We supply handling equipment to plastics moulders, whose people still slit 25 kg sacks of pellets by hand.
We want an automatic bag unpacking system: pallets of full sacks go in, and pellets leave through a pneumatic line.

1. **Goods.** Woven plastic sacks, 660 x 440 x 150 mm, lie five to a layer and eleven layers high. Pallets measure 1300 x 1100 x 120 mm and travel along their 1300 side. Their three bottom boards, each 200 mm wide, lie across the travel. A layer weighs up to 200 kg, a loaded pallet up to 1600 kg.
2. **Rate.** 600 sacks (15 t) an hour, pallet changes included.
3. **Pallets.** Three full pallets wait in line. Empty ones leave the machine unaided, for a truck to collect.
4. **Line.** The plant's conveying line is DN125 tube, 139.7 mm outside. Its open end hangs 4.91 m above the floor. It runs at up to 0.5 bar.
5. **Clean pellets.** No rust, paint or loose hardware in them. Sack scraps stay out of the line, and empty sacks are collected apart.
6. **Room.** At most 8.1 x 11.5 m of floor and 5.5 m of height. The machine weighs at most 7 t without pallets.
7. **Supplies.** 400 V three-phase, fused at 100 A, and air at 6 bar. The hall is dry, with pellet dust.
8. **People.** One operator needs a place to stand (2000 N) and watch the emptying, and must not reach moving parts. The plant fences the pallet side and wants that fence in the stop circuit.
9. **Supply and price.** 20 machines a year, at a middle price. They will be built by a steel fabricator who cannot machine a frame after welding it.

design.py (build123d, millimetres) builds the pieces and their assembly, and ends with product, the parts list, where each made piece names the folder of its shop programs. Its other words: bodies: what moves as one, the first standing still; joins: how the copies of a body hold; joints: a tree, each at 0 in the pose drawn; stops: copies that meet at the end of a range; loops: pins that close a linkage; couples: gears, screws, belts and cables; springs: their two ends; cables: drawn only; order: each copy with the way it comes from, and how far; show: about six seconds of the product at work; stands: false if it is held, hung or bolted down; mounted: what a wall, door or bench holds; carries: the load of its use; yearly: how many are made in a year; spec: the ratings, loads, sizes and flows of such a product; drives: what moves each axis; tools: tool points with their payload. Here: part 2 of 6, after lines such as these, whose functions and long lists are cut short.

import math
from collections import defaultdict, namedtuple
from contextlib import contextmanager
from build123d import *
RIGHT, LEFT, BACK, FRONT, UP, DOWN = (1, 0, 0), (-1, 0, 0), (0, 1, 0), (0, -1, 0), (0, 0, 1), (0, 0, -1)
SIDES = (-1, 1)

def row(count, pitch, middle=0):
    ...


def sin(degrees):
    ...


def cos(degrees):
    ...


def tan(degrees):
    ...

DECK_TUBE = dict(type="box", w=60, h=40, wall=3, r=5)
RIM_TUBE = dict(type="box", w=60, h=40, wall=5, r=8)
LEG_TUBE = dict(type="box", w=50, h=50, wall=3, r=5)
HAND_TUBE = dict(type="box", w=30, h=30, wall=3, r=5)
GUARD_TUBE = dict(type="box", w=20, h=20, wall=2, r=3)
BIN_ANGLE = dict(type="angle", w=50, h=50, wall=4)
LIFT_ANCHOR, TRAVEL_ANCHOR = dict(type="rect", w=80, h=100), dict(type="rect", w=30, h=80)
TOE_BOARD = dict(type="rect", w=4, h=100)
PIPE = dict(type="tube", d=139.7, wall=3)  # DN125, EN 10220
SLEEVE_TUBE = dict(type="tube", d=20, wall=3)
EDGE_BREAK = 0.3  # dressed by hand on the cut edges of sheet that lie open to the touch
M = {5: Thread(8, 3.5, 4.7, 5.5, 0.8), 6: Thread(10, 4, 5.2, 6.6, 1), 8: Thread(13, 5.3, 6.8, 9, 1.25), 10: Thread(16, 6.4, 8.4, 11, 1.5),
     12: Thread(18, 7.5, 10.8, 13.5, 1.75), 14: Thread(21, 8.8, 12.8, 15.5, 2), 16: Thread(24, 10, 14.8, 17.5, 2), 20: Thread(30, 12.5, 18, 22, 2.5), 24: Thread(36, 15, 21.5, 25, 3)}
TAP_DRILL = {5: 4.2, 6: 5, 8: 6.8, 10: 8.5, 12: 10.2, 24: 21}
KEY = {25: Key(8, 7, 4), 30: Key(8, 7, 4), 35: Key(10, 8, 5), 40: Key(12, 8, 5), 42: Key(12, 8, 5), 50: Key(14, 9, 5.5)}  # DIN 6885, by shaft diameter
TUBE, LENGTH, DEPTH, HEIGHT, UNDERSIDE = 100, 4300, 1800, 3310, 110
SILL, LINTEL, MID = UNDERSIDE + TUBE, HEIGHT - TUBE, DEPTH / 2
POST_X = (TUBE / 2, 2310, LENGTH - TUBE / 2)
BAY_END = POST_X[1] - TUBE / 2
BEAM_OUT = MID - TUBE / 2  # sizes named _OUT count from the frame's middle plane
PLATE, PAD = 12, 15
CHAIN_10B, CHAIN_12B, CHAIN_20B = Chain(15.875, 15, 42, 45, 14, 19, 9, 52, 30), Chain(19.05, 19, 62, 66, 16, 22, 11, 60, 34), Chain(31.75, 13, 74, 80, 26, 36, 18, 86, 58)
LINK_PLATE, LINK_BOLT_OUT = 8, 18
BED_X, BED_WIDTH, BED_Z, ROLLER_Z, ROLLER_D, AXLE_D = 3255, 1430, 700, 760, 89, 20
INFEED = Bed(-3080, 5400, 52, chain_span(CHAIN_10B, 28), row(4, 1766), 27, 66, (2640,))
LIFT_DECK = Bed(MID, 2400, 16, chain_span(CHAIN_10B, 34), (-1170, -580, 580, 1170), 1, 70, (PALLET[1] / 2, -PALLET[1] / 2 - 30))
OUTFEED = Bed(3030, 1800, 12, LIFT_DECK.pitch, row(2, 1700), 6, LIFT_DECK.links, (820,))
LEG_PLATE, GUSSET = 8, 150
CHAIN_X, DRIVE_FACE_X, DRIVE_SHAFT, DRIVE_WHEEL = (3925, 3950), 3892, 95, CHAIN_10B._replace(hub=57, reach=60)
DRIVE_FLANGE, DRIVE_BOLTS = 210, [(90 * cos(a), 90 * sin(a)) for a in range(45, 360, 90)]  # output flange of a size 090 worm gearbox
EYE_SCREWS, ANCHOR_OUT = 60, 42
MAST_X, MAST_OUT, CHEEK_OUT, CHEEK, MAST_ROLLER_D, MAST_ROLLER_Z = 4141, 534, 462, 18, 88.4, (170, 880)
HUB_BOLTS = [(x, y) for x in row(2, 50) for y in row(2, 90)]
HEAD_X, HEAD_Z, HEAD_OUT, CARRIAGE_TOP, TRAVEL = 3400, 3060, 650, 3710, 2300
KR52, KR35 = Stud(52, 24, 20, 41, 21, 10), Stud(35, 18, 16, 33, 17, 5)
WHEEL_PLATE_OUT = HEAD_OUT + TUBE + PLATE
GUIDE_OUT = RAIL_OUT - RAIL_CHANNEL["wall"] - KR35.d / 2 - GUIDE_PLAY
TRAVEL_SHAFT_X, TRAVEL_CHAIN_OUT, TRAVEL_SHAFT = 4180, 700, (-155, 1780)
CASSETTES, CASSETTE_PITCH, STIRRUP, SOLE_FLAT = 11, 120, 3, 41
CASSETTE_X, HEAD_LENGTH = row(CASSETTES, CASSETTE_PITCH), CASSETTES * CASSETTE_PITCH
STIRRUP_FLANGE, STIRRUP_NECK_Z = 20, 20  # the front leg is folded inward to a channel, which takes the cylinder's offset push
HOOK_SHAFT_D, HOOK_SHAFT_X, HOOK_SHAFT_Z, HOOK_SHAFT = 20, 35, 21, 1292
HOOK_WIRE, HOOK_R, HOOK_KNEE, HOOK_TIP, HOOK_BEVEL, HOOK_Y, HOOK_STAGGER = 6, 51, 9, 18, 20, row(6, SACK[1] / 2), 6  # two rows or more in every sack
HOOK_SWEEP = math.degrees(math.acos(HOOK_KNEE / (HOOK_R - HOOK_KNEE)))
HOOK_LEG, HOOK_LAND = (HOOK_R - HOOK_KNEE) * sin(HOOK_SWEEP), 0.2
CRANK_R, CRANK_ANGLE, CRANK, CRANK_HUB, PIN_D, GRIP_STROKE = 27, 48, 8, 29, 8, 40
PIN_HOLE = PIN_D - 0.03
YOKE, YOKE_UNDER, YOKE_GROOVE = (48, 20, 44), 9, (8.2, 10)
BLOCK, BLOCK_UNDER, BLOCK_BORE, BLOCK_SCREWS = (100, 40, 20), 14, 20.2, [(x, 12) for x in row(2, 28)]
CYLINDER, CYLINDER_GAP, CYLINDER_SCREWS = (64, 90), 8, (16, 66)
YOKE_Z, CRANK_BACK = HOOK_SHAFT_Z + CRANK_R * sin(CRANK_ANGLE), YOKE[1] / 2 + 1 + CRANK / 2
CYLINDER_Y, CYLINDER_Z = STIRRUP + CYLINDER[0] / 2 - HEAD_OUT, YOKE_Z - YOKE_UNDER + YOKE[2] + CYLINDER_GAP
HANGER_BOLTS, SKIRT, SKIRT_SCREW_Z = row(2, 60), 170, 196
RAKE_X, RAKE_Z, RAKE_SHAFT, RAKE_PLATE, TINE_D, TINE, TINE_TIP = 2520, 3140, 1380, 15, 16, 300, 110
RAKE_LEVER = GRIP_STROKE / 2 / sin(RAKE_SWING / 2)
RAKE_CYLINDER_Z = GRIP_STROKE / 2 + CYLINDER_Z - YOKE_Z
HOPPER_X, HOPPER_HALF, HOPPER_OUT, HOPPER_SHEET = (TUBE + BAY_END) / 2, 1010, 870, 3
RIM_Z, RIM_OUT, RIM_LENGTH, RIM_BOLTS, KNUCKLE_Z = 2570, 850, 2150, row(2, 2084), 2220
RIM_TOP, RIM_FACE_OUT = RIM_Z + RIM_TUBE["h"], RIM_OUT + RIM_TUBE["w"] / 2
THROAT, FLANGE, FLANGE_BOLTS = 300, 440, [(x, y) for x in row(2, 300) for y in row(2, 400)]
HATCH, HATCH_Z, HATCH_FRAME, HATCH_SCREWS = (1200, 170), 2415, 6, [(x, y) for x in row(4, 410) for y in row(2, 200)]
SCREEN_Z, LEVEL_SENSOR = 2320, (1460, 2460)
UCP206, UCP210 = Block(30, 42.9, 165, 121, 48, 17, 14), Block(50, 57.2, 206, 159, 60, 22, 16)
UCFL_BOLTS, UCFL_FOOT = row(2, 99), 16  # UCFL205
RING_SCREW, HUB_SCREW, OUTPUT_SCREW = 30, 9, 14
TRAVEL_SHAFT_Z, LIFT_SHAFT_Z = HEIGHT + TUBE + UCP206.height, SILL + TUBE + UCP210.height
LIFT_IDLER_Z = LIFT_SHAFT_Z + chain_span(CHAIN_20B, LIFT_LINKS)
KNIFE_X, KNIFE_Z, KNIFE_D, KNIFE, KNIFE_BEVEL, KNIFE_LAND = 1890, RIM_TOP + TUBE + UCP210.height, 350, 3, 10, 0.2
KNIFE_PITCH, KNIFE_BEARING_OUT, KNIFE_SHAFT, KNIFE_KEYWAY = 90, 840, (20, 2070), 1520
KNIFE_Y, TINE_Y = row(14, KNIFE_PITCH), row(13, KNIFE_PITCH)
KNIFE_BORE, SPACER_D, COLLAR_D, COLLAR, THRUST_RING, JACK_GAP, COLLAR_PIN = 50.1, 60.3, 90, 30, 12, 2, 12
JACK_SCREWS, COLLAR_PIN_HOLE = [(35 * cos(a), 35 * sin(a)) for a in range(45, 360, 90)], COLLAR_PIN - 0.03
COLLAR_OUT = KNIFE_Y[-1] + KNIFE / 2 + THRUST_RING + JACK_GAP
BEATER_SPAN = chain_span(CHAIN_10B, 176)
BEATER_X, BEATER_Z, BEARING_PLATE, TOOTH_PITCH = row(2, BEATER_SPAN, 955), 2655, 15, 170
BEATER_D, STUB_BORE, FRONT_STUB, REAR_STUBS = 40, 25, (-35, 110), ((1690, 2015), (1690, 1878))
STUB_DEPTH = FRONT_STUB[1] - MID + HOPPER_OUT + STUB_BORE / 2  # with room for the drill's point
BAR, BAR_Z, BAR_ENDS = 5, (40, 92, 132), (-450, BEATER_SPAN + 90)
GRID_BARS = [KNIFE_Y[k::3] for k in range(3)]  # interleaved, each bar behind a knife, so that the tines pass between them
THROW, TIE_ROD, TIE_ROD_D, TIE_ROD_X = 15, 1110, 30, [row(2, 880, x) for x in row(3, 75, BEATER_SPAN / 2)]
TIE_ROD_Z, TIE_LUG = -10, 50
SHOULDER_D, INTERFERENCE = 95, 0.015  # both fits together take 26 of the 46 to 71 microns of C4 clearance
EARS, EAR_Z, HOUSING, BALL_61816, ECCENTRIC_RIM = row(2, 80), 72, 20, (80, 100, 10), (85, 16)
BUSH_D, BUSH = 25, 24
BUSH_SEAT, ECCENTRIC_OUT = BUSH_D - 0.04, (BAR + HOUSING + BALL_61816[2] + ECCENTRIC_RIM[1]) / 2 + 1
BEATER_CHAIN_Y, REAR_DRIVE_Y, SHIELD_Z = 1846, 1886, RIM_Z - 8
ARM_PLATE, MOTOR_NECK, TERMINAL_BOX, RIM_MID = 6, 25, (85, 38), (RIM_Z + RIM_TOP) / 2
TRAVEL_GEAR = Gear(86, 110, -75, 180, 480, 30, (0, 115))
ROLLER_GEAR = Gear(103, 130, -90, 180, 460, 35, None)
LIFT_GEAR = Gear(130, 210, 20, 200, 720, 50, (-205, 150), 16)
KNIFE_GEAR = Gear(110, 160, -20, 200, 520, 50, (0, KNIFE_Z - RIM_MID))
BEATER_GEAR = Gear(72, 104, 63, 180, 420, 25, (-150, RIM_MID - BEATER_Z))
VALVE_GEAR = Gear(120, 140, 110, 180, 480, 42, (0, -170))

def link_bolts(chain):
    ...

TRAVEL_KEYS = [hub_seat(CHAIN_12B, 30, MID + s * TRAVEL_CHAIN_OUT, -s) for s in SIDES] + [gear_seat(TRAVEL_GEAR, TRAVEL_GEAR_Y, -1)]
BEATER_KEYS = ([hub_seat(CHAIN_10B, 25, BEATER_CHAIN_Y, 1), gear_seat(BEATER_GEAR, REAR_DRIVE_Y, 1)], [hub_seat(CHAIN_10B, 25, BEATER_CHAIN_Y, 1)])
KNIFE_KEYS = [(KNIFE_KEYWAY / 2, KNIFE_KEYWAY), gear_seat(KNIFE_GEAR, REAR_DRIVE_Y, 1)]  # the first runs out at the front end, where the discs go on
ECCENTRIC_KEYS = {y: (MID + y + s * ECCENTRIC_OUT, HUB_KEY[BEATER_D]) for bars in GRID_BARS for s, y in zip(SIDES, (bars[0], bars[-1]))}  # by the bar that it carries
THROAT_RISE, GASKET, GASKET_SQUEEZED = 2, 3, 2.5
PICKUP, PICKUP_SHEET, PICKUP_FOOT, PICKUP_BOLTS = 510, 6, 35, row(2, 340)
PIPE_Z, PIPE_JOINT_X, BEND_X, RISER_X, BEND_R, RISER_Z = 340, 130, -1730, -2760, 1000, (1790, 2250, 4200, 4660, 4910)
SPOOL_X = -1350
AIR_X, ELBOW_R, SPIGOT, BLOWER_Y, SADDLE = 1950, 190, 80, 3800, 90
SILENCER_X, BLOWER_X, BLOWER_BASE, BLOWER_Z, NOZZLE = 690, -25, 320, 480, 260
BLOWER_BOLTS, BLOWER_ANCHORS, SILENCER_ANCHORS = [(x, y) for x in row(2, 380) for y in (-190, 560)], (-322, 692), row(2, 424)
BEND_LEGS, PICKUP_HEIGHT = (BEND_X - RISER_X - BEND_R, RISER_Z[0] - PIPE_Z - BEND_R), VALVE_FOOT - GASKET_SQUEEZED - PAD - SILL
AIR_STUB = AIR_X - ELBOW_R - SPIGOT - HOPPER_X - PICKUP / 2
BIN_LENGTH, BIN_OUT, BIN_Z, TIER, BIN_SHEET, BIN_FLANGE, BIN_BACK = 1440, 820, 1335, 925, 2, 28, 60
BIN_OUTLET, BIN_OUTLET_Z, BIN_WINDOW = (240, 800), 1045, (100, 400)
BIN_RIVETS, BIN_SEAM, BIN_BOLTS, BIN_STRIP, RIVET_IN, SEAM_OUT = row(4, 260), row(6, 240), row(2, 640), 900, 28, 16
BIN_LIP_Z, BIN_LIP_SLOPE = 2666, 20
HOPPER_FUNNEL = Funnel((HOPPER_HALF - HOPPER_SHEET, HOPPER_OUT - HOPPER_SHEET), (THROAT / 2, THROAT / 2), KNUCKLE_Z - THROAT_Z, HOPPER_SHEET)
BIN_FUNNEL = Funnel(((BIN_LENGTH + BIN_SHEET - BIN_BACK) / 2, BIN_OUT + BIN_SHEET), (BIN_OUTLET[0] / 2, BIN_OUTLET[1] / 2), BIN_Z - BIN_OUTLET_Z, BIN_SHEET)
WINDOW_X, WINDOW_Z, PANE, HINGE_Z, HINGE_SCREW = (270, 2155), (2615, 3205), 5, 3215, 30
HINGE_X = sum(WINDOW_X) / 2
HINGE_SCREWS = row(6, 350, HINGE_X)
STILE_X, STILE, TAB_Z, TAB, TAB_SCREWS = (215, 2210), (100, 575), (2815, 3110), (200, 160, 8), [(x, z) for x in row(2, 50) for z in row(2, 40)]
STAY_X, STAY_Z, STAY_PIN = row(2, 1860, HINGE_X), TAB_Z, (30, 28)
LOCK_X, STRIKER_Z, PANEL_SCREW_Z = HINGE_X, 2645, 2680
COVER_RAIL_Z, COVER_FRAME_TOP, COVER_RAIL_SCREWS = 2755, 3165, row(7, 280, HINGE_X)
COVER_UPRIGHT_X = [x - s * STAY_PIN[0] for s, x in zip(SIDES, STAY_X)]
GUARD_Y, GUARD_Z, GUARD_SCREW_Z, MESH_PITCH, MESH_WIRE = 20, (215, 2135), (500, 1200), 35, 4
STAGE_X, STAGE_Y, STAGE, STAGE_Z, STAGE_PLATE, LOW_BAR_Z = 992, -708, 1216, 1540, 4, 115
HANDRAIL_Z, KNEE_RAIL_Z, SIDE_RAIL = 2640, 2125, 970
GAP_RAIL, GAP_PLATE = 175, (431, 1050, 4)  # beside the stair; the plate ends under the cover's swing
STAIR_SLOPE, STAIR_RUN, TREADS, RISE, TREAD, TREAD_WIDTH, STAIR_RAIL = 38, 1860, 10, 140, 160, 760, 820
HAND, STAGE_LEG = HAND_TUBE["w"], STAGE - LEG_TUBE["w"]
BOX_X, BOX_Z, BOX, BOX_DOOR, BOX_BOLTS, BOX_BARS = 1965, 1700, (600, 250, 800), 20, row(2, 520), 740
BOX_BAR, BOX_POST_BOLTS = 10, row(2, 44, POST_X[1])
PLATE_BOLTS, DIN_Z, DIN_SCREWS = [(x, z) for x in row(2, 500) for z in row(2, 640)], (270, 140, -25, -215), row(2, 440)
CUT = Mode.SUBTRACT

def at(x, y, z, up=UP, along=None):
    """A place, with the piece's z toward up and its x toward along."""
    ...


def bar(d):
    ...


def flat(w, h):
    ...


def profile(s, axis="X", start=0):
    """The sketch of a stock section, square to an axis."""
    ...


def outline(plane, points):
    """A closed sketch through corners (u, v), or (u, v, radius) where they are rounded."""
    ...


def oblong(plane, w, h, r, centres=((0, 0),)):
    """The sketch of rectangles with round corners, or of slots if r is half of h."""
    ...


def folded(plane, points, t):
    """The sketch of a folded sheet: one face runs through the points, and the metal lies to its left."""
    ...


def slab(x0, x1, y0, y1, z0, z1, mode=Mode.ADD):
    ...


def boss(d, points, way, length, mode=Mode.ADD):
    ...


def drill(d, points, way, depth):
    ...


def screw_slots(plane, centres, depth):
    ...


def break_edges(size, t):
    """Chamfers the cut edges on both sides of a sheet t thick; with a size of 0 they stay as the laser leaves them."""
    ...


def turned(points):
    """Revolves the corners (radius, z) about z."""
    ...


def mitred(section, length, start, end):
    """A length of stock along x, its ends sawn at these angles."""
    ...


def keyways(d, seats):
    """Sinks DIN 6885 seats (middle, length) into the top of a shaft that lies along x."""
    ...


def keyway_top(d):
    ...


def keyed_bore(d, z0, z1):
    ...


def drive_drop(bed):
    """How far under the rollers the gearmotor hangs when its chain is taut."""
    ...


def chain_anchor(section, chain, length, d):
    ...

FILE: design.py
def make_guide_lug():
    root = WHEEL_PLATE_OUT - GUIDE_OUT
    with BuildPart() as p:
        extrude(outline(Plane.XY, [(root, -22), (15, -22, 10), (15, 22, 10), (root, 22)]), PLATE / 2, both=True)
        Hole(KR35.stud / 2)
    return p.part


def make_carriage_anchor():
    with BuildPart() as p:
        chain_anchor(TRAVEL_ANCHOR, CHAIN_12B, CARRIAGE_TOP - TUBE - TRAVEL_SHAFT_Z - CHAIN_12B.outer - LINK_PLATE, 8)
    return p.part


def make_travel_shaft():
    with BuildPart() as p:
        extrude(profile(bar(30), start=TRAVEL_SHAFT[0]), TRAVEL_SHAFT[1] - TRAVEL_SHAFT[0])
        keyways(30, TRAVEL_KEYS)
    return p.part


def make_skirt():
    with BuildPart() as p:
        extrude(folded(Plane.YZ, [(-14, 0), (-14, SKIRT), (0, SKIRT), (0, SKIRT_SCREW_Z + 12)], 1.5), HEAD_LENGTH / 2, both=True)
        drill(M[5].clear, [(x, 0, SKIRT_SCREW_Z) for x in CASSETTE_X[::5]], FRONT, 2)
    return p.part


# ---------------------------------------------------------------- gripper cassette

def make_stirrup(edge_break=EDGE_BREAK):
    half, top, neck, inner = CASSETTE_PITCH / 2 - 2, CARRIAGE_TOP - HEAD_Z - 15, SOLE_FLAT - 6, HEAD_OUT - STIRRUP
    ends = [(s * HEAD_OUT, (0, -s, 0)) for s in SIDES]
    channel = [(-half, STIRRUP_FLANGE - HEAD_OUT), (-half, -HEAD_OUT), (half, -HEAD_OUT), (half, STIRRUP_FLANGE - HEAD_OUT)]
    with BuildPart() as p:
        extrude(folded(Plane.YZ, [(-HEAD_OUT, top), (-HEAD_OUT, 0), (HEAD_OUT, 0), (HEAD_OUT, top)], STIRRUP), neck, both=True)
        extrude(folded(Plane.XZ, [(-half, half - SOLE_FLAT), (-SOLE_FLAT, 0), (SOLE_FLAT, 0), (half, half - SOLE_FLAT)], STIRRUP), inner - BLOCK[2] - 2, both=True)
        extrude(folded(Plane.XY.offset(STIRRUP_NECK_Z), channel, STIRRUP), top - STIRRUP_NECK_Z)
        slab(-half, half, inner, HEAD_OUT, STIRRUP_NECK_Z, top)
        break_edges(edge_break, STIRRUP)
        extrude(oblong(Plane.XY, 44, 24, 4, [(0, y) for y in HOOK_Y]), STIRRUP, mode=CUT)  # the hooks' ways out
        extrude(oblong(Plane.XY, YOKE[0] + 4, 30, 2, [(0, CYLINDER_Y + 3)]), STIRRUP, mode=CUT)  # clears the yoke
        extrude(oblong(Plane.XY, 64, 14, 2, [(0, CYLINDER_Y + CRANK_BACK)]), STIRRUP, mode=CUT)  # clears the cranks
        for y, way in ends:
            drill(M[6].clear, [(x, y, HOOK_SHAFT_Z + z) for x, z in BLOCK_SCREWS], way, STIRRUP)
            drill(M[8].clear, [(x, y, CARRIAGE_TOP - TUBE / 2 - HEAD_Z) for x in HANGER_BOLTS], way, STIRRUP)
            drill(M[5].clear, [(0, y, SKIRT_SCREW_Z)], way, STIRRUP)
        drill(M[8].clear, [(0, -HEAD_OUT, CYLINDER_Z + z) for z in CYLINDER_SCREWS], BACK, STIRRUP)
    return p.part


def make_hook_shaft():
    with BuildPart() as p:
        extrude(profile(bar(HOOK_SHAFT_D), "Y"), HOOK_SHAFT / 2, both=True)
        drill(HOOK_WIRE + 0.1, [(0, y + HOOK_STAGGER, HOOK_SHAFT_D / 2) for y in HOOK_Y], DOWN, HOOK_SHAFT_D)
    return p.part


def make_hook():  # concentric with its shaft, so that it follows its point into the sack
    root, knee, tip = (0, -HOOK_SHAFT_D / 2), (HOOK_R * cos(HOOK_SWEEP), HOOK_R * sin(HOOK_SWEEP)), (HOOK_R, -HOOK_TIP)
    with BuildPart() as p:
        with BuildLine():
            Line(root, (0, HOOK_LEG))
            RadiusArc((0, HOOK_LEG), knee, HOOK_KNEE)
            RadiusArc(knee, (HOOK_R, 0), HOOK_R)
            Line((HOOK_R, 0), tip)
        with BuildSketch(Plane((*root, 0), z_dir=BACK)):
            Circle(HOOK_WIRE / 2)
        sweep()
        with Locations(at(*tip, HOOK_LAND - HOOK_WIRE / 2, (0, -sin(HOOK_BEVEL), cos(HOOK_BEVEL)))):
            Box(2 * HOOK_WIRE, 2 * HOOK_TIP, HOOK_TIP, align=(Align.CENTER, Align.CENTER, Align.MIN), mode=CUT)
    return p.part


def make_crank():
    with BuildPart() as p:
        with BuildSketch():
            Circle(CRANK_HUB / 2)
            SlotCenterPoint((CRANK_R / 2, 0), (CRANK_R, 0), 15)
            Circle(HOOK_SHAFT_D / 2 + 0.1, mode=CUT)
        extrude(amount=CRANK / 2, both=True)
        drill(PIN_HOLE, [(CRANK_R, 0, -CRANK / 2)], UP, CRANK)
    return p.part


def make_yoke():
    (width, thick, height), (groove, deep) = YOKE, YOKE_GROOVE
    with BuildPart() as p:
        extrude(profile(flat(width, thick), "Z", -YOKE_UNDER), height)
        slab(-width / 2, width / 2, thick / 2 - deep, thick / 2, -groove / 2, groove / 2, CUT)
        drill(12, [(0, 0, height - YOKE_UNDER)], DOWN, 19)  # M12 x 1.25 for the ISO 21287 rod end
        drill(10.8, [(0, 0, height - YOKE_UNDER)], DOWN, 23)
    return p.part


def make_bearing_block():
    length, height, thick = BLOCK
    with BuildPart() as p:
        slab(-length / 2, length / 2, -BLOCK_UNDER, height - BLOCK_UNDER, -thick, 0)
        drill(BLOCK_BORE, [(s * HOOK_SHAFT_X, 0, 0) for s in SIDES], DOWN, thick)
        drill(6, [(x, y, 0) for x, y in BLOCK_SCREWS], DOWN, thick)
    return p.part


# ---------------------------------------------------------------- rake

def make_rake_plate():
    edge, top = HEAD_X - HEAD_LENGTH / 2 - RAKE_X - 12, CARRIAGE_TOP - TUBE - RAKE_Z
    with BuildPart() as p:
        extrude(outline(Plane.XZ, [(-50, -75, 8), (120, -75, 8), (120, 60, 10), (edge, 60, 8), (edge, top), (edge - 76, top), (edge - 76, 150, 20), (-50, 150, 8)]), RAKE_PLATE / 2, both=True)
        extrude(oblong(Plane.XZ, 90, 30, 15, [(-30, 0)]), RAKE_PLATE / 2, both=True, mode=CUT)
        drill(14, [(0, -RAKE_PLATE / 2, z) for z in UCFL_BOLTS], BACK, RAKE_PLATE)
        drill(M[8].clear, [(RAKE_LEVER, -RAKE_PLATE / 2, RAKE_CYLINDER_Z + z) for z in CYLINDER_SCREWS], BACK, RAKE_PLATE)
    return p.part


def make_rake_shaft():
    with BuildPart() as p:
        extrude(profile(bar(25), "Y"), RAKE_SHAFT / 2, both=True)
        drill(TINE_D + 0.1, [(0, y, 12.5) for y in TINE_Y], DOWN, 25)
    return p.part


def make_tine():
    with BuildPart() as p:
        extrude(profile(bar(TINE_D), "Z"), TINE)
        drill(8, [(0, 0, 0)], UP, 16)
        drill(TAP_DRILL[8], [(0, 0, 0)], UP, 20)
    return p.part


def make_rake_lever():
    with BuildPart() as p:
        with BuildSketch():
            Circle(22)
            SlotCenterPoint((RAKE_LEVER / 2, 0), (RAKE_LEVER, 0), 20)
            Circle(12.6, mode=CUT)
        extrude(amount=CRANK / 2, both=True)
        drill(PIN_HOLE, [(RAKE_LEVER, 0, -CRANK / 2)], UP, CRANK)
    return p.part


# ---------------------------------------------------------------- hopper, knives and beaters

def make_hopper_rim():
    with BuildPart() as p:
        extrude(profile(RIM_TUBE), RIM_LENGTH / 2, both=True)
        drill(SLEEVE_TUBE["d"], [(x, 0, RIM_TUBE["h"] / 2) for x in RIM_BOLTS], DOWN, RIM_TUBE["h"])
        drill(5, [(x, 0, RIM_TUBE["h"] / 2) for x in row(2, EYE_SCREWS, LOCK_X - HOPPER_X)], DOWN, 6)
    return p.part


def make_rim_sleeve():
    with BuildPart() as p:
        extrude(profile(SLEEVE_TUBE, "Z"), RIM_TUBE["h"] / 2, both=True)
    return p.part


def hopper_wall(half):
    slab(-half, half, 0, RIM_Z - KNUCKLE_Z, -HOPPER_SHEET, 0)


def make_hopper_front():
    with BuildPart() as p:
        hopper_wall(HOPPER_HALF)
        drill(18, [(LEVEL_SENSOR[0] - HOPPER_X, LEVEL_SENSOR[1] - KNUCKLE_Z, 0)], DOWN, HOPPER_SHEET)
    return p.part


def make_hopper_back():
    with BuildPart() as p:
        hopper_wall(HOPPER_HALF)
        extrude(oblong(Plane.XY, *HATCH, 10, [(0, HATCH_Z - KNUCKLE_Z)]), -HOPPER_SHEET, mode=CUT)  # the screen panels come out through it
        drill(M[6].clear, [(x, y + HATCH_Z - KNUCKLE_Z, 0) for x, y in HATCH_SCREWS], DOWN, HOPPER_SHEET)
    return p.part


def hatch_plate(thickness, hole, edge_break=0):
    extrude(oblong(Plane.XY, HATCH[0] + 60, HATCH[1] + 60, 10), thickness)
    break_edges(edge_break, thickness)
    drill(hole, [(x, y, 0) for x, y in HATCH_SCREWS], UP, thickness)


def make_hatch_frame():
    with BuildPart() as p:
        hatch_plate(HATCH_FRAME, 6)
        extrude(oblong(Plane.XY, *HATCH, 10), HATCH_FRAME, mode=CUT)
    return p.part


def make_hatch(edge_break=EDGE_BREAK):
    with BuildPart() as p:
        hatch_plate(2, M[6].clear, edge_break)
    return p.part


def make_chain_shield(edge_break=EDGE_BREAK):  # keeps a hand from below off the beaters' chain
    reach = REAR_DRIVE_Y - ARM_PLATE - 5 - MID - HOPPER_OUT
    with BuildPart() as p:
        extrude(folded(Plane.YZ, [(reach, -25), (reach, 0), (0, 0)], HOPPER_SHEET), BEATER_SPAN / 2 + 90, both=True)
        break_edges(edge_break, HOPPER_SHEET)
        drill(5, [(x, BEATER_CHAIN_Y - MID - HOPPER_OUT, 0) for x in row(2, EYE_SCREWS)], DOWN, HOPPER_SHEET)
    return p.part


def make_hopper_end():
    with BuildPart() as p:
        hopper_wall(HOPPER_OUT - HOPPER_SHEET)
    return p.part


def slope(funnel, k):
    """One side of a funnel, drawn from the throat; k is 0 for the sides that run along x, 1 for the others."""
    top, throat, run = funnel.top[k], funnel.throat[k], funnel.top[1 - k] - funnel.throat[1 - k]
    slant = math.hypot(run, funnel.rise)
    foot = (THROAT_RISE * slant - funnel.sheet * run) / funnel.rise  # brings its outer edge down onto the flange
    throat -= foot * (top - throat) / slant
    extrude(outline(Plane.XY, [(-throat, -foot), (throat, -foot), (top, slant), (-top, slant)]), funnel.sheet)


def make_hopper_side_slope():
    with BuildPart() as p:
        slope(HOPPER_FUNNEL, 0)
    return p.part


def make_hopper_end_slope():
    with BuildPart() as p:
        slope(HOPPER_FUNNEL, 1)
    return p.part


def valve_flange(length, thickness=PAD, hole=12):
    extrude(oblong(Plane.XY, length, FLANGE, 3), thickness)
    extrude(oblong(Plane.XY, THROAT, THROAT, 6), thickness, mode=CUT)
    drill(hole, [(x, y, 0) for x, y in FLANGE_BOLTS], UP, thickness)


def make_valve_gasket():
    with BuildPart() as p:
        valve_flange(FLANGE, GASKET, M[12].clear)
    return p.part


def make_outlet_flange():
    with BuildPart() as p:
        valve_flange(FLANGE)
    return p.part


def make_screen_ledge():
    with BuildPart() as p:
        extrude(profile(BIN_ANGLE), HOPPER_OUT - HOPPER_SHEET, both=True)
    return p.part


def make_screen_bearer():
    with BuildPart() as p:
        extrude(profile(DECK_TUBE), HOPPER_OUT - HOPPER_SHEET, both=True)
    return p.part


def make_bearing_plate():
    with BuildPart() as p:
        extrude(oblong(Plane.XZ, 76, 150, 8), BEARING_PLATE / 2, both=True)
        extrude(oblong(Plane.XZ, 90, 30, 15, [(30, 0)]), BEARING_PLATE / 2, both=True, mode=CUT)
        drill(14, [(0, -BEARING_PLATE / 2, z) for z in UCFL_BOLTS], BACK, BEARING_PLATE)
    return p.part


def make_torque_post():
    with BuildPart() as p:
        extrude(profile(bar(30), "Z"), REAR_DRIVE_Y - ARM_PLATE - MID - RIM_FACE_OUT)
        drill(12, [(0, 0, 0)], UP, 18)
        drill(TAP_DRILL[12], [(0, 0, 0)], UP, 24)
    return p.part


def make_knife_shaft():
    with BuildPart() as p:
        extrude(profile(bar(50), start=KNIFE_SHAFT[0]), KNIFE_SHAFT[1] - KNIFE_SHAFT[0])
        keyways(50, KNIFE_KEYS)
        drill(COLLAR_PIN + 0.1, [(MID + s * (COLLAR_OUT + COLLAR / 2), -25, 0) for s in SIDES], BACK, 50)
    return p.part


def make_knife_disc():
    key, r = KEY[50], KNIFE_D / 2
    with BuildPart() as p:
        turned([(25.1, 0), (r, 0), (r, KNIFE_LAND), (r - KNIFE_BEVEL, KNIFE), (25.1, KNIFE)])
        extrude(oblong(Plane.XY, 12, key.width - 0.2, 1.5, [(25 - key.depth + 6.3, 0)]), KNIFE)  # the tongue that the keyway drives
        extrude(oblong(Plane.XY, 9, 4, 2, [(22.5, s * (key.width / 2 + 1.9)) for s in SIDES]), KNIFE, mode=CUT)  # round reliefs at its root
    return p.part


def knife_ring(d, length):
    extrude(profile(bar(d), "Z"), length)
    Hole(KNIFE_BORE / 2)


def make_knife_spacer():  # faced parallel
    with BuildPart() as p:
        knife_ring(SPACER_D, KNIFE_PITCH - KNIFE)
    return p.part


def make_thrust_ring():
    with BuildPart() as p:
        knife_ring(COLLAR_D, THRUST_RING)
    return p.part


def make_shaft_collar():
    with BuildPart() as p:
        knife_ring(COLLAR_D, COLLAR)
        drill(8, [(x, y, 0) for x, y in JACK_SCREWS], UP, COLLAR)
        drill(COLLAR_PIN_HOLE, [(0, -COLLAR_D / 2, COLLAR / 2)], BACK, COLLAR_D)
    return p.part


def make_beater_shaft():  # bright bar h9, its ends reamed for the stubs
    with BuildPart() as p:
        extrude(profile(bar(BEATER_D), start=MID), HOPPER_OUT, both=True)
        keyways(BEATER_D, ECCENTRIC_KEYS.values())
        for s in SIDES:
            drill(STUB_BORE, [(MID + s * HOPPER_OUT, 0, 0)], (-s, 0, 0), STUB_DEPTH)
    return p.part


def beater_stub(ends, seats=()):
    extrude(profile(bar(25), start=ends[0]), ends[1] - ends[0])
    keyways(25, seats)


def make_front_stub():
    with BuildPart() as p:
        beater_stub(FRONT_STUB)
    return p.part


def make_drive_stub():
    with BuildPart() as p:
        beater_stub(REAR_STUBS[0], BEATER_KEYS[0])
    return p.part


def make_chain_stub():
    with BuildPart() as p:
        beater_stub(REAR_STUBS[1], BEATER_KEYS[1])
    return p.part


def beater_bar(grid):
    """It reaches over the bin's mouth, and its steep flanks face that way; two lugs hold its tie rods under the other grids' bars."""
    (start, end), (low, root, tip) = BAR_ENDS, BAR_Z
    teeth = [corner for x in row(10, TOOTH_PITCH, 380)[::-1] for corner in ((x + 70, root, 5), (x, tip, 6), (x - 25, root, 5))]
    half, foot = TIE_LUG / 2, TIE_ROD_Z - TIE_LUG / 2
    lugs = [corner for x in TIE_ROD_X[grid] for corner in ((x - half, low, 5), (x - half, foot, 15), (x + half, foot, 15), (x + half, low, 5))]
    extrude(outline(Plane.XZ, [(start, low, 5), *lugs, (end, low, 5), (end, root, 5), *teeth, (start, root, 5)]), BAR / 2, both=True)
    drill(TIE_ROD_D + 0.3, [(x, -BAR / 2, TIE_ROD_Z) for x in TIE_ROD_X[grid]], BACK, BAR)
    drill(M[12].clear, [(x, -BAR / 2, EAR_Z) for x in (*EARS, BEATER_SPAN)], BACK, BAR)


def make_beater_bar():
    with BuildPart() as p:
        beater_bar(0)
    return p.part


def make_second_beater_bar():
    with BuildPart() as p:
        beater_bar(1)
    return p.part


def make_third_beater_bar():
    with BuildPart() as p:
        beater_bar(2)
    return p.part


def make_tie_rod():
    with BuildPart() as p:
        extrude(profile(bar(TIE_ROD_D), "Y"), TIE_ROD / 2, both=True)
    return p.part


def make_eccentric_housing():
    with BuildPart() as p:
        extrude(outline(Plane.XY, [(-66, -66, 40), (66, -66, 40), (66, BAR_Z[1], 15), (-66, BAR_Z[1], 15)]), HOUSING / 2, both=True)
        Hole(SHOULDER_D / 2)
        drill(BALL_61816[1] - INTERFERENCE, [(0, 0, HOUSING / 2)], DOWN, BALL_61816[2])  # seat of a 61816 bearing
        drill(M[12].clear, [(x, EAR_Z, -HOUSING / 2) for x in EARS], UP, HOUSING)
        drill(BUSH_SEAT, [(0, EAR_Z, -HOUSING / 2)], UP, HOUSING)
    return p.part


def make_eccentric():
    seat, width, (rim, thick) = BALL_61816[0] + INTERFERENCE, BALL_61816[2], ECCENTRIC_RIM
    with BuildPart() as p:
        turned([(0, -thick), (rim / 2, -thick), (rim / 2, 0), (seat / 2, 0), (seat / 2, width - 1), (seat / 2 - 1, width), (0, width)])
        drill(BEATER_D + 0.05, [(-THROW, 0, -thick)], UP, thick + width)
        with Locations((-THROW, 0, -thick)), PolarLocations(0, len(GRID_BARS)):  # a keyway for each grid's phase
            Box(keyway_top(BEATER_D), KEY[BEATER_D].width, thick + width, align=(Align.MIN, Align.CENTER, Align.MIN), mode=CUT)
        drill(8, [(-rim / 2, 0, -thick / 2)], RIGHT, rim / 2 - THROW)
    return p.part


# ---------------------------------------------------------------- pickup box and pipes

def make_pickup_trough():
    half = FLANGE / 2 - 6
    with BuildPart() as p:
        extrude(folded(Plane.YZ, [(-half, PICKUP_HEIGHT), (-half, 10), (half, 10), (half, PICKUP_HEIGHT)], PICKUP_SHEET), PICKUP / 2 - PICKUP_SHEET, both=True)
    return p.part


def make_pickup_end():
    with BuildPart() as p:
        extrude(folded(Plane.XZ, [(-PICKUP_SHEET, PICKUP_HEIGHT), (-PICKUP_SHEET, 0), (PICKUP_FOOT + 20, 0)], PICKUP_SHEET), FLANGE / 2, both=True)
        drill(PIPE["d"] - 2 * PIPE["wall"], [(0, 0, PIPE_Z - SILL)], LEFT, PICKUP_SHEET)
        drill(M[8].clear, [(PICKUP_FOOT, y, 0) for y in PICKUP_BOLTS], UP, PICKUP_SHEET)
    return p.part


def make_pickup_flange():
    with BuildPart() as p:
        valve_flange(PICKUP + 12)
    return p.part


def make_outlet_stub():
    with BuildPart() as p:
        extrude(profile(PIPE, "Z"), HOPPER_X - PICKUP / 2 - PIPE_JOINT_X)
    return p.part


def make_air_stub():
    with BuildPart() as p:
        extrude(profile(PIPE, "Z"), AIR_STUB)
    return p.part


def make_elbow_spigot():
    with BuildPart() as p:
        extrude(profile(PIPE, "Z"), SPIGOT)
    return p.part


def make_outlet_pipe():
    with BuildPart() as p:
        extrude(profile(PIPE, "Z"), PIPE_JOINT_X - SPOOL_X)
    return p.part


def make_pipe_spool():
    with BuildPart() as p:
        extrude(profile(PIPE, "Z"), SPOOL_X - BEND_X)
    return p.part


def pipe_bend(before, radius, after):
    """A quarter bend that starts along x and turns toward y."""
    revolve(profile(PIPE, start=before), Axis((before, radius, 0), UP), 90)
    if before:
        extrude(profile(PIPE), before)
        extrude(profile(PIPE, "Y", radius).moved(Pos(before + radius)), after)


def make_long_bend():
    with BuildPart() as p:
        pipe_bend(BEND_LEGS[0], BEND_R, BEND_LEGS[1])
    return p.part


def make_short_pipe():
    with BuildPart() as p:
        extrude(profile(PIPE, "Z"), RISER_Z[1] - RISER_Z[0])
    return p.part


def make_riser_pipe():
    with BuildPart() as p:
        extrude(profile(PIPE, "Z"), RISER_Z[2] - RISER_Z[1])
    return p.part


def make_top_pipe():
    with BuildPart() as p:
        extrude(profile(PIPE, "Z"), RISER_Z[4] - RISER_Z[3])
    return p.part


def make_air_main():
    with BuildPart() as p:
        extrude(profile(PIPE, "Z"), BLOWER_Y - MID - 2 * ELBOW_R)
    return p.part


def make_pipe_leg():
    with BuildPart() as p:
        extrude(profile(LEG_TUBE, "Z"), PIPE_Z - SADDLE)
    return p.part


def make_pipe_saddle():
    with BuildPart() as p:
        extrude(outline(Plane.XZ, [(-35, -SADDLE, 5), (35, -SADDLE, 5), (65, -60, 5), (65, -45), (-65, -45), (-65, -60, 5)]), LEG_PLATE / 2, both=True)
        drill(PIPE["d"], [(0, -LEG_PLATE / 2, 0)], BACK, LEG_PLATE)
    return p.part


def make_silencer_pipe():
    with BuildPart() as p:
        extrude(profile(PIPE, "Z"), AIR_X - ELBOW_R - SILENCER_X - NOZZLE)
    return p.part

def make_blower_base(edge_break=EDGE_BREAK):
    with BuildPart() as p:
        extrude(folded(Plane.YZ, [(720, LEG_PLATE), (640, LEG_PLATE), (640, BLOWER_BASE), (-270, BLOWER_BASE), (-270, LEG_PLATE), (-350, LEG_PLATE)], LEG_PLATE), 215, both=True)
        break_edges(edge_break, LEG_PLATE)
        drill(M[12].clear, [(x, y, BLOWER_BASE) for x, y in BLOWER_BOLTS], DOWN, LEG_PLATE)
        drill(M[12].clear, [(0, y, 0) for y in BLOWER_ANCHORS], UP, LEG_PLATE)
    return p.part


# ---------------------------------------------------------------- empty-sack bin

def bin_panel(half, edge_break):
    """A wall with its outer face at z = 0, flanged outward at top and bottom."""
    extrude(folded(Plane.YZ, [(TIER / 2 - BIN_SHEET, BIN_FLANGE), (TIER / 2 - BIN_SHEET, 0), (BIN_SHEET - TIER / 2, 0), (BIN_SHEET - TIER / 2, BIN_FLANGE)], BIN_SHEET), half, both=True)
    break_edges(edge_break, BIN_SHEET)


def bin_side(edge_break):
    bin_panel(BIN_LENGTH / 2, edge_break)
    drill(5.1, [(x, y, 0) for x in row(2, BIN_LENGTH - 2 * RIVET_IN) for y in BIN_RIVETS], DOWN, BIN_SHEET)
    drill(M[6].clear, [(x, -TIER / 2, SEAM_OUT) for x in BIN_SEAM], BACK, TIER)


def make_bin_side(edge_break=EDGE_BREAK):
    with BuildPart() as p:
        bin_side(edge_break)
    return p.part


def make_bin_window_side(edge_break=EDGE_BREAK):
    with BuildPart() as p:
        bin_side(edge_break)
        extrude(oblong(Plane.XY, *BIN_WINDOW, 4), -BIN_SHEET, mode=CUT)
        if edge_break:
            chamfer(p.edges(Select.LAST).group_by(Axis.Z)[-1], edge_break)
    return p.part


def make_bin_end(edge_break=EDGE_BREAK):
    with BuildPart() as p:
        bin_panel(BIN_OUT - BIN_SHEET, edge_break)
        drill(5.1, [(x, y, 0) for x in row(2, 2 * (BIN_OUT - RIVET_IN)) for y in BIN_RIVETS], DOWN, BIN_SHEET)
    return p.part


def make_bin_back():  # its lip lies under the beater bars, and lets stray pellets roll back into the hopper
    top = BIN_LIP_Z - BIN_Z
    with BuildPart() as p:
        for reach, half in ((20, BIN_OUT - BIN_SHEET), (BIN_BACK + HOPPER_X - HOPPER_HALF + 10, MID - TUBE - 10)):
            extrude(folded(Plane.XZ, [(0, 0), (0, top), (reach, top - reach * tan(BIN_LIP_SLOPE))], BIN_SHEET), half, both=True)
    return p.part


def make_bin_corner():
    wall = BIN_ANGLE["wall"]
    with BuildPart() as p:
        extrude(profile(BIN_ANGLE), BIN_STRIP / 2, both=True)
        drill(5.1, [(x, RIVET_IN + wall, 0) for x in BIN_RIVETS], UP, wall)
        drill(5.1, [(x, 0, RIVET_IN + wall) for x in BIN_RIVETS], BACK, wall)
    return p.part


def make_bin_hanger():
    with BuildPart() as p:
        extrude(profile(BIN_ANGLE), BIN_STRIP / 2, both=True)
        drill(M[8].clear, [(x, BEAM_OUT - BIN_OUT, 0) for x in BIN_BOLTS], UP, BIN_ANGLE["wall"])
        drill(5.1, [(x, 0, RIVET_IN) for x in BIN_RIVETS], BACK, BIN_ANGLE["wall"])
    return p.part


def make_bin_side_slope():
    with BuildPart() as p:
        slope(BIN_FUNNEL, 0)
    return p.part


def make_bin_end_slope():
    with BuildPart() as p:
        slope(BIN_FUNNEL, 1)
    return p.part


def make_bin_outlet(edge_break=EDGE_BREAK):
    with BuildPart() as p:
        extrude(oblong(Plane.XY, BIN_OUTLET[0] + 50, BIN_OUTLET[1] + 50, 10), -5)
        extrude(oblong(Plane.XY, *BIN_OUTLET, 3), -5, mode=CUT)
        break_edges(edge_break, 5)
    return p.part


def make_sight_glass():
    with BuildPart() as p:
        extrude(oblong(Plane.XY, BIN_WINDOW[0] + 40, BIN_WINDOW[1] + 40, 8), 4)
    return p.part


# ---------------------------------------------------------------- covers and guard

def notches(z, t, cuts):
    """Cut-outs (x, width, top) that open to the lower edge, at height z, of a panel in the xz plane."""
    for x, width, top in cuts:
        extrude(oblong(Plane.XZ, width, 2 * (top - z), 12, [(x, 0)]), t, both=True, mode=CUT)


def make_clear_cover():
    low, high = WINDOW_Z
    with BuildPart() as p:
        slab(*WINDOW_X, 0, PANE, 0, high - low)
        notches(low, PANE, [(BEATER_X[0] - 20, 130, BEATER_Z + 75), (BEATER_X[1], 90, BEATER_Z + 75)])
        drill(M[6].clear, [(x, 0, HINGE_Z - HINGE_SCREW - low) for x in HINGE_SCREWS] + [(x, 0, STRIKER_Z - low) for x in row(2, EYE_SCREWS, LOCK_X)], BACK, PANE)
        drill(M[6].clear, [(x, 0, z - low) for x in COVER_UPRIGHT_X for z in row(2, EYE_SCREWS, STAY_Z[1])] + [(x, 0, COVER_RAIL_Z - low) for x in COVER_RAIL_SCREWS], BACK, PANE)
    return p.part


def make_cover_rail():  # a closed tube, so that the pane can't be twisted open past its lock
    with BuildPart() as p:
        extrude(profile(HAND_TUBE), COVER_UPRIGHT_X[1] - HINGE_X + HAND / 2, both=True)
        drill(5, [(x - HINGE_X, HAND / 2, 0) for x in COVER_RAIL_SCREWS], FRONT, 5)
    return p.part


def make_cover_upright():
    with BuildPart() as p:
        extrude(profile(HAND_TUBE, "Z", HAND / 2), COVER_FRAME_TOP - COVER_RAIL_Z - HAND / 2)
        drill(5, [(0, HAND / 2, z - COVER_RAIL_Z) for z in row(2, EYE_SCREWS, STAY_Z[1])], FRONT, 5)
    return p.part


def make_rear_panel(edge_break=EDGE_BREAK):
    low = WINDOW_Z[0]
    with BuildPart() as p:
        slab(POST_X[0] - 20, POST_X[1] + 20, 0, 2, 0, HINGE_Z + HINGE_SCREW + 20 - low)
        notches(low, 2, [(x, 80, BEATER_Z + 72) for x in BEATER_X] + [(KNIFE_X, 60, KNIFE_Z + 30)])
        break_edges(edge_break, 2)
        screw_slots(Plane.XZ, [(x, HINGE_Z + HINGE_SCREW - low) for x in HINGE_SCREWS] + [(x, PANEL_SCREW_Z - low) for x in POST_X[:2]], -2)
    return p.part


def make_stile_tab():
    with BuildPart() as p:
        extrude(oblong(Plane.XY, TAB[0], TAB[1], 4, [((TAB[0] - STILE[0]) / 2, 0)]), TAB[2])
        drill(8, [(x, y, 0) for x, y in TAB_SCREWS], UP, TAB[2])
        drill(5, [(STILE_X[0] - STAY_X[0] + STAY_PIN[0], y, 0) for y in row(2, EYE_SCREWS)], UP, TAB[2])
    return p.part


def make_stile(edge_break=EDGE_BREAK):
    with BuildPart() as p:
        extrude(oblong(Plane.XY, *STILE, 4, [(0, STILE[1] / 2)]), 4)
        break_edges(edge_break, 4)
        drill(M[8].clear, [(x, z + y - WINDOW_Z[0], 0) for z in TAB_Z for x, y in TAB_SCREWS], UP, 4)
    return p.part


def make_guard_rail():
    with BuildPart() as p:
        extrude(profile(GUARD_TUBE), (BAY_END - TUBE) / 2, both=True)
    return p.part


def make_guard_upright():
    size = GUARD_TUBE["w"]
    with BuildPart() as p:
        extrude(profile(flat(size, size), "Z", size), GUARD_Z[1] - GUARD_Z[0] - 2 * size)
        drill(M[6].clear, [(-size / 2, 0, z - GUARD_Z[0]) for z in GUARD_SCREW_Z], RIGHT, size)
    return p.part


def make_box_bar():
    with BuildPart() as p:
        extrude(profile(flat(BOX_BAR, 60), start=10 - BOX[0] / 2), BOX_POST_BOLTS[1] + 8 - BOX_X + BOX[0] / 2)
        drill(8, [(x, -BOX_BAR / 2, 0) for x in BOX_BOLTS], BACK, BOX_BAR)
        drill(M[8].clear, [(x - BOX_X, -BOX_BAR / 2, 0) for x in BOX_POST_BOLTS], BACK, BOX_BAR)
    return p.part


def make_mounting_plate():
    with BuildPart() as p:
        extrude(oblong(Plane.XY, 540, 690, 6), 3)
        drill(M[8].clear, [(x, y, 0) for x, y in PLATE_BOLTS], UP, 3)
        drill(M[5].clear, [(x, y, 0) for x in DIN_SCREWS for y in DIN_Z], UP, 3)
    return p.part


# ---------------------------------------------------------------- platform and stair

def make_platform_leg():
    with BuildPart() as p:
        extrude(profile(LEG_TUBE, "Z"), STAGE_Z - STAGE_PLATE)
    return p.part


def make_platform_bar():
    with BuildPart() as p:
        extrude(profile(DECK_TUBE), STAGE / 2 - LEG_TUBE["w"], both=True)
    return p.part


def make_platform_deck(edge_break=EDGE_BREAK):
    with BuildPart() as p:
        extrude(oblong(Plane.XY, STAGE, STAGE, 5), -STAGE_PLATE)
        break_edges(edge_break, STAGE_PLATE)
    return p.part


def make_platform_joist():
    with BuildPart() as p:
        extrude(profile(DECK_TUBE), STAGE / 2 - DECK_TUBE["h"], both=True)
    return p.part


def make_rail_post():
    with BuildPart() as p:
        extrude(profile(HAND_TUBE, "Z"), HANDRAIL_Z - STAGE_Z)
    return p.part


def make_front_handrail():
    with BuildPart() as p:
        extrude(profile(HAND_TUBE), (STAGE_LEG - HAND) / 2, both=True)
    return p.part


def make_side_handrail():
    with BuildPart() as p:
        extrude(profile(HAND_TUBE, "Y", HAND / 2), SIDE_RAIL - HAND)
    return p.part


def make_gap_handrail():
    with BuildPart() as p:
        extrude(profile(HAND_TUBE, "Y", HAND / 2), GAP_RAIL - HAND)
    return p.part


def make_gap_plate(edge_break=EDGE_BREAK):
    width, height, t = GAP_PLATE
    with BuildPart() as p:
        extrude(outline(Plane.YZ, [(0, 0), (width, 0, 20), (width, height, 20), (0, height, 20)]), t)
        break_edges(edge_break, t)
    return p.part


def make_toe_board():
    with BuildPart() as p:
        extrude(profile(TOE_BOARD), STAGE_LEG + HAND + TOE_BOARD["w"])
    return p.part


def make_stringer():
    with BuildPart() as p:
        mitred(DECK_TUBE, STAIR_RUN / cos(STAIR_SLOPE), STAIR_SLOPE, STAIR_SLOPE)
    return p.part


def make_tread(edge_break=EDGE_BREAK):
    with BuildPart() as p:
        extrude(folded(Plane.XZ, [(TREAD, -36), (TREAD, 0), (0, 0), (0, -36)], 3), TREAD_WIDTH / 2, both=True)
        break_edges(edge_break, 3)
    return p.part


def make_baluster():
    with BuildPart() as p:
        mitred(HAND_TUBE, STAIR_RAIL, -STAIR_SLOPE, -STAIR_SLOPE)
    return p.part


def make_newel():
    with BuildPart() as p:
        mitred(HAND_TUBE, STAGE_Z + STAIR_RAIL - (STAIR_RUN + HAND / 2) * tan(STAIR_SLOPE), 0, -STAIR_SLOPE)
    return p.part


def make_stair_foot():
    with BuildPart() as p:
        extrude(profile(HAND_TUBE, "Z"), 80)
    return p.part


def make_stair_handrail():
    with BuildPart() as p:
        mitred(HAND_TUBE, (STAIR_RUN + HAND) / cos(STAIR_SLOPE), STAIR_SLOPE, STAIR_SLOPE)
    return p.part


# ---------------------------------------------------------------- bought: bearings, chains, rollers

def pillow_block(b):
    boss(2 * b.height - 4, [(0, 0, -b.width / 3)], UP, 2 * b.width / 3)
    extrude(oblong(Plane.XZ.offset(b.height), b.length, b.width, 12), -b.foot)
    extrude(outline(Plane.XY, [(-b.height - 3, b.foot - b.height), (b.height + 3, b.foot - b.height), (b.height - 6, 0), (6 - b.height, 0)]), b.width / 4, both=True)
    drill(b.bore + 14.2, [(0, 0, -b.width)], UP, 2 * b.width)
    drill(b.bolt + 3, [(x, -b.height, 0) for x in row(2, b.spacing)], BACK, b.foot)


def insert_ring(bore, start):
    """The inner ring of a housed bearing; it reaches past the housing to take a set screw."""
    turned([(bore / 2 + 0.02, start), (bore / 2 + 7, start), (bore / 2 + 7, RING_SCREW + 5), (bore / 2 + 0.02, RING_SCREW + 5)])
    drill(6, [(0, 0, RING_SCREW)], BACK, bore)


def make_small_pillow_block():
    with BuildPart() as p:
        pillow_block(UCP206)
    return p.part


def make_small_pillow_ring():
    with BuildPart() as p:
        insert_ring(30, -16)
    return p.part


def make_large_pillow_block():
    with BuildPart() as p:
        pillow_block(UCP210)
    return p.part


def make_large_pillow_ring():
    with BuildPart() as p:
        insert_ring(50, -19)
    return p.part


def make_knife_pillow_block():
    return make_large_pillow_block()


def make_knife_pillow_ring():
    return make_large_pillow_ring()


def make_flange_bearing():
    with BuildPart() as p:
        extrude(outline(Plane.XY, [(0, -82, 14), (39, 0, 34), (0, 82, 14), (-39, 0, 34)]), UCFL_FOOT)
        boss(64, [(0, 0, 0)], UP, 26)
        drill(39.2, [(0, 0, 0)], UP, 26)
        drill(16, [(0, y, 0) for y in UCFL_BOLTS], UP, UCFL_FOOT)
    return p.part


def make_flange_bearing_ring():
    with BuildPart() as p:
        insert_ring(25, 1)
    return p.part


def bearing_ring(seat, play):
    """One ring of a 61816; the row of balls is drawn as a rib on the inner one"""
    race, half = (BALL_61816[0] + BALL_61816[1]) / 4 + play, BALL_61816[2] / 2
    corners = [(seat / 2, half), (race - 1, half), (race - 1, 2.5 + play), (race + 2, 2.5 + play)]
    turned(corners + [(r, -z) for r, z in corners[::-1]])


def make_eccentric_bearing_outer():
    with BuildPart() as p:
        bearing_ring(BALL_61816[1], 0.05)
    return p.part


def make_eccentric_bearing_inner():
    with BuildPart() as p:
        bearing_ring(BALL_61816[0], -0.05)
    return p.part


def make_link_bush():
    with BuildPart() as p:
        boss(BUSH_D, [(0, 0, -HOUSING / 2)], UP, HOUSING)
        boss(18, [(0, 0, -BUSH / 2)], UP, BUSH)
        drill(12.1, [(0, 0, -BUSH / 2)], UP, BUSH)
    return p.part


def stud(s):
    turned([(0, -s.length), (s.stud / 2, -s.length), (s.stud / 2, 0), (s.d * 0.35, 0), (s.d * 0.35, s.width + 1), (0, s.width + 1)])


def stud_tyre(s):
    turned([(s.d * 0.35 + 0.1, 1), (s.d / 2, 1, 1), (s.d / 2, s.width + 1, 1), (s.d * 0.35 + 0.1, s.width + 1)])


def make_wheel_stud():
    with BuildPart() as p:
        stud(KR52)
    return p.part


def make_wheel():
    with BuildPart() as p:
        stud_tyre(KR52)
    return p.part


def make_guide_stud():
    with BuildPart() as p:
        stud(KR35)
    return p.part


def make_guide_roller():
    with BuildPart() as p:
        stud_tyre(KR35)
    return p.part


def make_mast_roller_hub():
    with BuildPart() as p:
        extrude(oblong(Plane.XY, 80, 120, 5), PLATE)
        turned([(0, 0), (29.5, 0), (29.5, 54), (12, 54), (12, 57.5), (0, 57.5)])
        drill(12, [(x, y, 0) for x, y in HUB_BOLTS], UP, PLATE)
    return p.part


def make_mast_roller():
    with BuildPart() as p:
        turned([(29.6, 24), (MAST_ROLLER_D / 2, 24, 2), (MAST_ROLLER_D / 2, 54, 2), (29.6, 54)])
    return p.part


def pitch_radius(c):
    return c.pitch / 2 / sin(180 / c.teeth)


def teeth(c, plane=Plane.XY):
    with BuildSketch(plane) as wheel:
        Circle(c.tip)
        with PolarLocations(pitch_radius(c) + 0.08 * c.pitch, c.teeth):
            Circle(0.4 * c.pitch, mode=CUT)
    extrude(wheel.sketch, c.tooth / 2, both=True)


def sprocket(c, bore):
    teeth(c)
    boss(c.hub, [(0, 0, 0)], UP, c.reach)
    keyed_bore(bore, -c.tooth / 2, c.reach)
    drill(8, [(0, 0, c.reach - HUB_SCREW)], BACK, c.hub)


def idler(c, bore):
    teeth(c)
    boss(c.hub, [(0, 0, -c.width / 2)], UP, c.width)
    drill(1.75 * bore + 0.2, [(0, 0, -c.width / 2)], UP, c.width)


def idler_bush(c, bore):
    extrude(profile(dict(type="tube", d=1.75 * bore, wall=0.375 * bore - 0.1), "Z"), c.width / 2 + 2, both=True)


def chain_band(c):
    """Radius, width and mode of the three layers that draw a chain; its links are drawn as one band"""
    return (c.outer, c.width, Mode.ADD), (c.outer - c.height, c.width, CUT), (c.tip + 0.02, c.tooth + 0.1, CUT)


def chain_loop(c, span):
    """A closed chain round two like sprockets on the x axis."""
    for radius, width, mode in chain_band(c):
        extrude(oblong(Plane.XY, span + 2 * radius, 2 * radius, radius, [(span / 2, 0)]), width / 2, both=True, mode=mode)


def drive_loop(bed):
    """A closed chain that wraps 155 degrees or more of the gearmotor's sprocket, and 98 or more of two rollers' sprockets."""
    for radius, width, mode in chain_band(CHAIN_10B):
        with BuildSketch() as loop:
            Polygon((0, 0), *[(drive_drop(bed), y) for y in row(2, bed.pitch)], align=None)
            offset(amount=radius)
        extrude(loop.sketch, width / 2, both=True, mode=mode)


def attachment_link(c, d):
    """A link that is pinned into its chain; it is drawn as a sleeve round the band"""
    half = link_bolts(c)[1] + 12
    slab(-c.pitch, c.pitch, -half, half, 0, LINK_PLATE)
    slab(-c.pitch, c.pitch, -c.width / 2 - 3, c.width / 2 + 3, -c.height - 3, 0)
    slab(-c.pitch, c.pitch, -c.width / 2 - 0.05, c.width / 2 + 0.05, -c.height - 0.05, 0.05, CUT)
    drill(M[d].clear, [(0, y, 0) for y in link_bolts(c)], UP, LINK_PLATE)


def make_small_sprocket():
    with BuildPart() as p:
        sprocket(CHAIN_10B, 25)
    return p.part


def make_drive_sprocket():
    with BuildPart() as p:
        sprocket(DRIVE_WHEEL, ROLLER_GEAR.bore)
    return p.part


def make_travel_sprocket():
    with BuildPart() as p:
        sprocket(CHAIN_12B, 30)
    return p.part


def make_lift_sprocket():
    with BuildPart() as p:
        sprocket(CHAIN_20B, 50)
    return p.part


def make_travel_idler():
    with BuildPart() as p:
        idler(CHAIN_12B, 16)
    return p.part


def make_travel_idler_ring():
    with BuildPart() as p:
        idler_bush(CHAIN_12B, 16)
    return p.part


def make_lift_idler():
    with BuildPart() as p:
        idler(CHAIN_20B, 24)
    return p.part


def make_lift_idler_ring():
    with BuildPart() as p:
        idler_bush(CHAIN_20B, 24)
    return p.part


def make_infeed_chain():
    with BuildPart() as p:
        chain_loop(CHAIN_10B, INFEED.pitch)
    return p.part


def make_deck_chain():
    with BuildPart() as p:
        chain_loop(CHAIN_10B, LIFT_DECK.pitch)
    return p.part


def make_outfeed_chain():
    with BuildPart() as p:
        chain_loop(CHAIN_10B, OUTFEED.pitch)
    return p.part


def make_drive_chain():
    with BuildPart() as p:
        drive_loop(LIFT_DECK)
    return p.part


def make_infeed_drive_chain():
    with BuildPart() as p:
        drive_loop(INFEED)
    return p.part


def make_beater_chain():
    with BuildPart() as p:
        chain_loop(CHAIN_10B, BEATER_SPAN)
    return p.part


def make_travel_chain():
    with BuildPart() as p:
        chain_loop(CHAIN_12B, TRAVEL_SHAFT_X - POST_X[0])
    return p.part


def make_lift_chain():
    with BuildPart() as p:
        chain_loop(CHAIN_20B, LIFT_IDLER_Z - LIFT_SHAFT_Z)
    return p.part


def make_travel_link():
    with BuildPart() as p:
        attachment_link(CHAIN_12B, 8)
    return p.part


def make_lift_link():
    with BuildPart() as p:
        attachment_link(CHAIN_20B, 12)
    return p.part


def make_chain_tensioner():
    top = BEATER_Z - CHAIN_10B.outer - SHIELD_Z
    with BuildPart() as p:
        ears()
        extrude(outline(Plane.XZ, [(-21, 0), (21, 0), (21, top, 15), (-21, top, 15)]), 11, both=True)
    return p.part


def make_roller():
    start, end = 10 - BED_WIDTH / 2, CHAIN_X[0] - BED_X - 13
    with BuildPart() as p:
        boss(ROLLER_D, [(start, 0, 0)], RIGHT, end - start)
        boss(CHAIN_10B.hub, [(end, 0, 0)], RIGHT, BED_WIDTH / 2 - 6 - end)
        for x in CHAIN_X:
            teeth(CHAIN_10B, Plane.YZ.offset(x - BED_X))
        drill(25.2, [(-BED_WIDTH / 2, 0, 0)], RIGHT, BED_WIDTH)
    return p.part


def make_roller_axle():
    with BuildPart() as p:
        extrude(profile(bar(25)), BED_WIDTH / 2 - 0.2, both=True)
        extrude(profile(bar(AXLE_D)), BED_WIDTH / 2 + 10, both=True)
    return p.part


# ---------------------------------------------------------------- bought: drives

def motor(start, length, d, centre, box_side):
    """A finned induction motor along x, with end shield, fan cowl and terminal box."""
    y, z = centre
    with BuildSketch(Plane.YZ.offset(start + 22)) as fins:
        with Locations(centre):
            Circle(d / 2 - 12)
            with PolarLocations(d / 2 - 9, 20):
                Rectangle(14, 4)
    extrude(fins.sketch, 0.6 * length - 22)
    corners = [(0, 0), (0, 0.44 * d), (24, 0.44 * d), (24, d / 2 - 14), (0.6 * length - 2, d / 2 - 14), (0.6 * length - 2, d / 2), (length, d / 2, d / 6), (length, 0)]
    revolve(outline(Plane.XY.offset(z), [(start + u, y + v, *r) for u, v, *r in corners]), Axis((0, y, z), RIGHT))
    extrude(oblong(Plane.XZ.offset(-y), 110, 100, 12, [(start + TERMINAL_BOX[0], z)]), d / 2 + TERMINAL_BOX[1], dir=(0, box_side, 0))


def gearmotor(g, tapered_arm=False):
    """A right-angle gearmotor: output along z, its mounting face at z = 0, the motor toward +x."""
    side = math.copysign(1, g.offset)
    far = side * max(g.half, abs(g.offset) + g.half / 2)
    extrude(oblong(Plane.XY, 2 * g.half, abs(far) + g.half, 16, [(0, (far - side * g.half) / 2)]), g.width)
    boss(1.6 * g.half, [(0, 0, g.width)], UP, 4)
    boss(g.half / 5, [(0.62 * g.half * cos(a), 0.62 * g.half * sin(a), g.width) for a in range(0, 360, 45)], UP, 8)
    boss(0.75 * g.width, [(-g.half - 5, g.offset, g.width / 2)], RIGHT, 2 * g.half + 5 + MOTOR_NECK)
    motor(g.half + MOTOR_NECK, g.reach - g.half - MOTOR_NECK, g.motor, (g.offset, g.width / 2), side)
    if g.eye:
        hub, end = 0.6 * g.half, 25
        with BuildSketch() as arm:
            Circle(hub)
            SlotCenterPoint(Vector(g.eye) / 2, g.eye, 2 * end)
            if tapered_arm:  # its edges touch hub and eye
                eye = Vector(g.eye)
                left, right = (eye.normalized().rotate(Axis.Z, s * math.degrees(math.acos((hub - end) / eye.length))) for s in SIDES)
                Polygon(left * hub, eye + left * end, eye + right * end, right * hub, align=None)
        extrude(arm.sketch, -ARM_PLATE)
        drill(M[g.bolt].clear, [(*g.eye, 0)], DOWN, ARM_PLATE)
    drill(g.bore + 20.2, [(0, 0, -ARM_PLATE)], UP, g.width + 20)


def hollow_shaft(g):
    boss(g.bore + 20, [(0, 0, 0)], UP, g.width + OUTPUT_SCREW + 8)
    keyed_bore(g.bore, 0, g.width + OUTPUT_SCREW + 8)
    drill(8, [(0, 0, g.width + OUTPUT_SCREW)], BACK, g.bore)


def make_travel_gearmotor():
    with BuildPart() as p:
        gearmotor(TRAVEL_GEAR)
    return p.part


def make_travel_output():
    with BuildPart() as p:
        hollow_shaft(TRAVEL_GEAR)
    return p.part


def make_lift_gearmotor():
    with BuildPart() as p:
        gearmotor(LIFT_GEAR, tapered_arm=True)
    return p.part


def make_lift_output():
    with BuildPart() as p:
        hollow_shaft(LIFT_GEAR)
    return p.part


def make_knife_gearmotor():
    with BuildPart() as p:
        gearmotor(KNIFE_GEAR)
    return p.part


def make_knife_output():
    with BuildPart() as p:
        hollow_shaft(KNIFE_GEAR)
    return p.part


def make_beater_gearmotor():
    with BuildPart() as p:
        gearmotor(BEATER_GEAR)
    return p.part


def make_beater_output():
    with BuildPart() as p:
        hollow_shaft(BEATER_GEAR)
    return p.part


def make_valve_gearmotor():
    with BuildPart() as p:
        gearmotor(VALVE_GEAR)
    return p.part


def make_valve_output():
    with BuildPart() as p:
        hollow_shaft(VALVE_GEAR)
    return p.part


def make_roller_gearmotor():
    with BuildPart() as p:
        gearmotor(ROLLER_GEAR)
        turned([(40, 0), (DRIVE_FLANGE / 2, 0), (DRIVE_FLANGE / 2, PAD), (40, PAD)])
        drill(12, [(x, y, 0) for x, y in DRIVE_BOLTS], UP, 24)
    return p.part
